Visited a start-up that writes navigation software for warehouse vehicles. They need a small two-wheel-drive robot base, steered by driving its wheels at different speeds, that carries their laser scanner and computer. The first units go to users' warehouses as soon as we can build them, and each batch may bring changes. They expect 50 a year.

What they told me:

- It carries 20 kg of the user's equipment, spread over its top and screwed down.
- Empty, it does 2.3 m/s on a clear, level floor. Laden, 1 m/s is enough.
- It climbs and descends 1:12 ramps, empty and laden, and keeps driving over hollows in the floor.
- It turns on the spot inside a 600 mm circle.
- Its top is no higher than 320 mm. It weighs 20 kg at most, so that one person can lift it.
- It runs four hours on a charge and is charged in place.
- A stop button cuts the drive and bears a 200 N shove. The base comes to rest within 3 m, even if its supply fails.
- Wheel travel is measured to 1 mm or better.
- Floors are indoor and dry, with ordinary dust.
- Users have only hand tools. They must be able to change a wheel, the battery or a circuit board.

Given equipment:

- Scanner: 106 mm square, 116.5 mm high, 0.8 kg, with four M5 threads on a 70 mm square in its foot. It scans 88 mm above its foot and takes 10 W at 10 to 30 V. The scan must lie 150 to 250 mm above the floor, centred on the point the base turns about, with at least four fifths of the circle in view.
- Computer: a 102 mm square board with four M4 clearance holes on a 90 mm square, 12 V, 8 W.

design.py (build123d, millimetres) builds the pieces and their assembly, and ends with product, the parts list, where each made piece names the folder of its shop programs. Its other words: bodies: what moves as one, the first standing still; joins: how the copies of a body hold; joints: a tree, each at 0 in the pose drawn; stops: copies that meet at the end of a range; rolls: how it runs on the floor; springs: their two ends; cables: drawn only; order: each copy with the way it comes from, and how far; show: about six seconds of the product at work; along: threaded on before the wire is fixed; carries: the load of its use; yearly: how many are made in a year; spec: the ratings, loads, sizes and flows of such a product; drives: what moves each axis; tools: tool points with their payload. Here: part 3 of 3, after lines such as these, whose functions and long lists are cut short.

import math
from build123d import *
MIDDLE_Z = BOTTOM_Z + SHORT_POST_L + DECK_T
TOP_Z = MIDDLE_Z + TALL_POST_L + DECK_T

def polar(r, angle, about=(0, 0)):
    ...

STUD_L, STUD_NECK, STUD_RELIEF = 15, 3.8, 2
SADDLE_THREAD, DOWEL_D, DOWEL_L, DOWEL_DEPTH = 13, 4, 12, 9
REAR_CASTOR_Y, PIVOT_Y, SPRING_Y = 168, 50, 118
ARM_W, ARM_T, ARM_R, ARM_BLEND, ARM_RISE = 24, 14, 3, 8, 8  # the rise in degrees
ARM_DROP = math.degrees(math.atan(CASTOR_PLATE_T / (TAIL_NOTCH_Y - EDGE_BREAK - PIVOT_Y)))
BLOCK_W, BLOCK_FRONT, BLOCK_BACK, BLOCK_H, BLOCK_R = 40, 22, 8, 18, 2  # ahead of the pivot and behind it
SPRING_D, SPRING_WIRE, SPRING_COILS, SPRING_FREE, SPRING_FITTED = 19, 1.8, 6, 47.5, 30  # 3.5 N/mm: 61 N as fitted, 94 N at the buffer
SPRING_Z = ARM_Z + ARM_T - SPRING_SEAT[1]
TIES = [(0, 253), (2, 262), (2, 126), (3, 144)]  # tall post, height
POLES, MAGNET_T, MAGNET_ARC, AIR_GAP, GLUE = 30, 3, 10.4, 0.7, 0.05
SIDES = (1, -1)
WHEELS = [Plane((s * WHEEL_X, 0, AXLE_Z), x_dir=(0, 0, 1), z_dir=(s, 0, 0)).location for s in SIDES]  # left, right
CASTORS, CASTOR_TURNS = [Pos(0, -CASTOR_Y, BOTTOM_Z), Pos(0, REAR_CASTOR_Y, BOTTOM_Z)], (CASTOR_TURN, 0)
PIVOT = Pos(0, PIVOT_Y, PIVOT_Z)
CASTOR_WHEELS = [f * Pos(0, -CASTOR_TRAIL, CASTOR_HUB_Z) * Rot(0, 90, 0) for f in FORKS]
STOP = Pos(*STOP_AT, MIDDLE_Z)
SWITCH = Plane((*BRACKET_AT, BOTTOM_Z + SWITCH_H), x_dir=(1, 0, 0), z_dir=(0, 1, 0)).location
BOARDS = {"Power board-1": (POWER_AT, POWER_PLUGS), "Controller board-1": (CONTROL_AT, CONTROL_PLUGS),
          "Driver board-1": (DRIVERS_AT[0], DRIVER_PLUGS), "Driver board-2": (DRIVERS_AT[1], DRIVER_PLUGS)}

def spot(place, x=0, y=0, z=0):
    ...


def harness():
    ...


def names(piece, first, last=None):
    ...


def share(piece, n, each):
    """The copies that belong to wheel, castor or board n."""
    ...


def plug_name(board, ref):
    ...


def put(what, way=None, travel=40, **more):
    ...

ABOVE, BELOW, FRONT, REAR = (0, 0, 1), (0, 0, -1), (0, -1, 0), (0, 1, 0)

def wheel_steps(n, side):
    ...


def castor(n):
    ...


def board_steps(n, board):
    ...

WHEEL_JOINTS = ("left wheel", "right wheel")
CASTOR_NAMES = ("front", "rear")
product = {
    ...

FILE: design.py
    # Every screw goes in with medium threadlocker.
    "joins": [
        # The spring pin is sold oversize and drawn as it sits, and the thermal pad clings by its own tack
        *[[f"{a}-{n}", f"{b}-{n}", how] for n in (1, 2) for a, b, how in (
            ("Stator carrier", "Axle", "press"), ("Spring pin", "Stator carrier", "press"), ("Stator stack", "Stator carrier", "press"),
            ("Circlip", "Axle", "snap"),
            ("Shell bearing outer ring", "Rotor shell", "press"), ("Cover bearing outer ring", "Motor cover", "press"), ("Back iron", "Rotor shell", "press"),
            ("Tyre", "Rotor shell", "press"), ("Trim disc", "Rotor shell", "glue"), ("Spoke star", "Trim disc", "glue"), ("Code disc", "Motor cover", "glue"),
            ("Magnet comb", "Rotor shell", "glue"), ("Hall plug", "Hall board", "solder"), ("Thermal pad", "Heat sink", "glue"))],
        *[[magnet, f"Back iron-{n}", "glue"] for n in (1, 2) for magnet in share("Magnet", n, POLES)],
        *[[dowel, "Bottom deck-1", "press"] for dowel in names("Dowel", 1, 4)],
        *[[pin, "Middle deck-1", "press"] for pin in names("Post pin", 1, 4)],
        *[[bush, "Castor arm-1", "press"] for bush in names("Pivot bush", 1, 2)],
        ["Pivot pin-1", "Pivot block-1", "press"],
        ["Arm buffer-1", "Spring post-1", "glue"],
        ["Socket clip-1", "Charging socket-1", "clamp"],
        *[[plug_name(board, ref), board, "solder"] for board, (_, plugs) in BOARDS.items() for ref in plugs],
        *[[plug, "Computer sockets-1", "press"] for plug in names("Computer plug", 1, 3)],
        *[[grommet, "Middle deck-1", "snap"] for grommet in names("Grommet", 1, 3)],
        *[[f"Cable tie-{n}", f"Tall post-{k + 1}", "tie"] for n, (k, _) in enumerate(TIES, 1)],
        ["Bundle tie-1", "Tall post-1", "tie"],
        # The computer comes with its sink and sockets on it, however its maker fixes them
        ["Computer heat sink-1", "Computer board-1", "glue"],
        ["Computer sockets-1", "Computer board-1", "solder"],
        ["Battery pad-1", "Bottom deck-1", "glue"],
        # The strap closes on itself by hook and loop
        ["Battery strap-1", "Battery-1", "tie"],
        ["Battery strap-1", "Bottom deck-1", "tie"],
        ["Main switch housing-1", "Switch bracket-1", "snap"],
    ],
    "joints": [
        *[{"name": name, "type": "hinge", "on": "frame", "moves": name, "at": list(w.position), "axis": [1, 0, 0]} for name, w in zip(WHEEL_JOINTS, WHEELS)],
        {"name": "castor arm", "type": "hinge", "on": "frame", "moves": "castor arm", "at": list(PIVOT.position), "axis": [1, 0, 0], "range": [-ARM_DROP, ARM_RISE]},
        *[{"name": f"{name} swivel", "type": "hinge", "on": on, "moves": f"{name} fork", "at": list(c.position), "axis": [0, 0, 1]}
          for name, on, c in zip(CASTOR_NAMES, ("frame", "castor arm"), CASTORS)],
        *[{"name": f"{name} castor wheel", "type": "hinge", "on": f"{name} fork", "moves": f"{name} castor wheel", "at": list(w.position), "axis": [*polar(1, turn), 0]}
          for name, w, turn in zip(CASTOR_NAMES, CASTOR_WHEELS, CASTOR_TURNS)],
        {"name": "lidar head", "type": "hinge", "on": "frame", "moves": "lidar head", "at": [0, 0, MIDDLE_Z + 42], "axis": [0, 0, 1]},
        {"name": "stop button", "type": "slide", "on": "frame", "moves": "stop button", "at": list(spot(STOP, z=10)), "axis": [0, 0, -1], "range": [0, 5]},
        {"name": "main switch", "type": "hinge", "on": "frame", "moves": "rocker", "at": list(spot(SWITCH, z=1.1)), "axis": [0, 0, -1], "range": [0, 16]},
    ],
    "stops": [{"joint": "castor arm", "at": -ARM_DROP, "between": ["Castor arm-1", "Bottom deck-1"]}, {"joint": "castor arm", "at": ARM_RISE, "between": ["Castor arm-1", "Arm buffer-1"]}],
    "springs": [{"copy": "Castor spring-1", "from": ["castor arm", [0, SPRING_Y, SPRING_Z]], "to": ["frame", [0, SPRING_Y, SPRING_Z + SPRING_FITTED]]}],
    # 0.75 N m an ampere: 6.7 A rated, 16 A peak; 260 rpm takes 23.6 V and gives 2.3 m/s.
    # That speed is for the empty robot on a clear, level floor. With a payload the controller keeps to 1 m/s, at which a sill gives 9 of the 21 J
    # that would tip it, to 0.7 m/s2 ahead, which the castor's spring holds level, and to 2 m/s2 in braking and in bends.
    "drives": [
        *[{"joint": name, "by": [f"Stator stack-{n}", f"Magnet-{POLES * n}"], "rated": 5, "peak": 12, "speed": 1560} for n, name in enumerate(WHEEL_JOINTS, 1)],
        {"joint": "lidar head", "by": ["Lidar motor-1", "Lidar head-1"], "rated": 0.02, "peak": 0.05, "speed": 18000},
    ],
    "tools": [{"on": "Top deck-1", "at": [0, 0, TOP_Z], "payload_kg": 20}],
    "carries": [{"on": ["Top deck-1"], "newtons": 200}],
    "rolls": {"along": [0, -1, 0], "wheels": [[name, f"Tyre-{n}"] for n, name in enumerate(WHEEL_JOINTS, 1)]
              + [[f"{name} castor wheel", f"Castor tread-{n}"] for n, name in enumerate(CASTOR_NAMES, 1)]},
    # Rails
    #   Pack, 25.9 V (21 to 29.4), 35 A peak: XT60 to the power board and its 30 A fuse.
    #   Charger, 29.4 V, 2 A: from the socket to the power board, and through a 5 A fuse and a diode to the pack; the socket is dead without a charger.
    #   Motor bus, 25.9 V, 14 A rated, 32 A for seconds: precharged, then through the contactor, by XT30 plugs and 2.5 mm2 pairs to both drivers.
    #     What a full pack won't take back, the power board's chopper gives to the brake resistor (white leads): on at 30.8 V, off at 30.3, 430 W against 407 W of peak braking.
    #   Logic, 25.9 V, 3 A fuse: through the main switch to the controller and by its CAN cables both drivers, the contactor's coil and two 12 V converters. All converters bear 42 V.
    #   12 V, twice 1 A: from the power board to the lidar (0.83 A, grey cable) and the computer (0.7 A, black cable). Each driver makes its own 12, 5 and 3.3 V, the controller its own 5 and 3.3 V.
    # Loads and signals
    #   Each wheel motor: its driver's bridge, by three 1 mm2 phase wires through the axle, 16 A peak; a comparator shuts the bridge at 19.5 A. It brakes through that bridge.
    #   Hall latches, encoder and thermistor: the driver's sensor plug, by one eight-core cable through the axle.
    #   Drivers: the controller's CAN bus, with a command timeout. Controller: the computer, by the white serial cable. Lidar: the computer, by the turquoise Ethernet cable.
    #   Stop button: one contact (orange) opens the contactor's coil and the precharge, and so cuts both drives; the other (grey) tells the controller.
    #     The drivers then ramp the wheels down at 2 m/s2 under their current limit, and short the phases only once they stand.
    #   Whenever the coil's circuit is dead (stop button, main switch, fuse, pack), the bus itself switches the resistor on, and the motors brake into it
    #     through the bridges' diodes with no firmware: 4 A a wheel, and 2.3 m from full speed with the payload.
    #   As on other hub-motor bases there is no parking brake: it is left on the level, and can be pushed.
    "cables": harness(),
    "order": [
        *wheel_steps(1, 1), *wheel_steps(2, -1), *[board_steps(n, board) for n, board in enumerate(BOARDS, 1)],
        {"group": "middle deck", "steps": [
            put("Middle deck-1"), put(names("Post pin", 1, 4), ABOVE, 12), put(names("Grommet", 1, 3), ABOVE, 10),
            *[step for n in range(1, 5) for step in (put(f"Tall post-{n}", ABOVE, 20), put(f"Deck spacer-{n}", BELOW, STUD_L + 5))],
            put([f"Lidar {part}-1" for part in ("base", "collar", "window", "cap", "board", "motor", "head")], ABOVE, 20), put(names("Lidar screw", 1, 4), BELOW, 15),
            put(["Stop button body-1", "Stop button head-1"], ABOVE, 20), put("Stop button nut-1", BELOW, 15), put("Stop button contacts-1", BELOW, 10)]},
        {"group": "castor arm", "steps": [
            put("Castor arm-1"), *[put(f"Pivot bush-{n}", (side, 0, 0), 12) for n, side in enumerate(SIDES, 1)], put("Pivot block-1", FRONT, 25), put("Pivot pin-1", (1, 0, 0), BLOCK_W + 5),
            put(castor(2), BELOW, 20), put(names("Castor washer", 5, 8), BELOW, 5), put(names("Rear castor screw", 1, 4), BELOW, 15)]},
        {"group": "spring post", "steps": [put("Spring post-1"), put("Arm buffer-1", BELOW, 35), put("Castor spring-1", BELOW, 50)]},
        {"group": "top deck", "steps": [put(["Computer board-1", "Computer heat sink-1", "Computer sockets-1"]), put(names("Computer standoff", 1, 4), ABOVE, 20), put(names("Computer screw", 1, 4), BELOW, 15),
                                        put("Top deck-1", ABOVE, 20), put(names("Computer screw", 5, 8), ABOVE, 15)]},
        put("Bottom deck-1"), put(names("Dowel", 1, 4), ABOVE, 15),
        put(castor(1), FRONT, 70), put(names("Castor washer", 1, 4), ABOVE, 10), put(names("Castor screw", 1, 4), ABOVE, 15),
        put("@castor arm", path=[[0, 0, 5], [0, 20, 0], [0, 0, 60]]), put(names("Pivot block screw", 1, 2), BELOW, 20), put("@spring post", ABOVE, 25), put("Spring post screw-1", BELOW, 30),
        put("Brake resistor-1", ABOVE, 20), put(names("Resistor screw", 1, 2), ABOVE, 12),
        put("Socket clip-1", ABOVE, 20), put(["Charging socket-1", "Charging socket sleeve-1"], FRONT, 20), put("Clip washer-1", ABOVE, 12), put("Clip screw-1", ABOVE, 15),
        *[put(f"@wheel {n}", path=[[0, 0, DOWEL_DEPTH], [90 * side, 0, 0]]) for n, side in enumerate(SIDES, 1)], put(names("Saddle screw", 1, 8), BELOW, 20),
        *[put(f"@{board}", ABOVE, 60) for board in BOARDS], put(names("Board mounting screw", 1, 16), BELOW, 15),
        put("Switch bracket-1", ABOVE, 20), put(names("Bracket washer", 1, 2), ABOVE, 10), put(names("Bracket screw", 1, 2), ABOVE, 12),
        put(["Main switch housing-1", "Main switch rocker-1"], REAR, 30),
        put("Battery pad-1", ABOVE, 20), put("Battery-1", ABOVE, 70), put("Battery strap-1", in_place="threaded"),
        put(names("Short post", 1, 4), ABOVE, 20), put(names("Post screw", 1, 4), BELOW, 20),
        put("@middle deck", ABOVE, 60), put(names("Post screw", 5, 8), ABOVE, 20), put(names("Post screw", 13, 16), BELOW, 20),
        *[put([f"Lidar plug nut-{n}", f"Lidar plug-{n}"], FRONT, 15) for n in (1, 2)], put("Port cap-1", FRONT, 60),
        put(["Long tape wrap-1", *names("Tape wrap", 1, 2)], in_place="wound"), put("Coil tie-1", in_place="tied"),
        put("@top deck", ABOVE, 40), put(names("Post screw", 9, 12), ABOVE, 20),
        put(names("Computer plug", 1, 2), (1, 0, 0), 15), put("Computer plug-3", (-1, 0, 0), 15), put([*names("Cable tie", 1, 4), "Bundle tie-1"], in_place="tied"),
    ],
    "show": [
        {"move": {"roll": roll, **{f"{name} swivel": swivel - turn for name, turn in zip(CASTOR_NAMES, CASTOR_TURNS)}, "lidar head": 360 * turns}, "seconds": seconds}
        for roll, swivel, turns, seconds in ((-250, 0, 2, 1.2), (-150, 180, 3, 0.7), (450, 180, 6, 2), (350, 360, 7, 0.7), (0, 360, 10, 1.6))
    ],
    "spec": {"size": [491, 429, 284], "grams": 16000, "volts": 25.9,
             "loads": [{"on": "Stop button body-1", "newtons": 200, "way": list(BELOW)}, *[{"joint": name, "newton_metres": 12} for name in WHEEL_JOINTS]]},
}
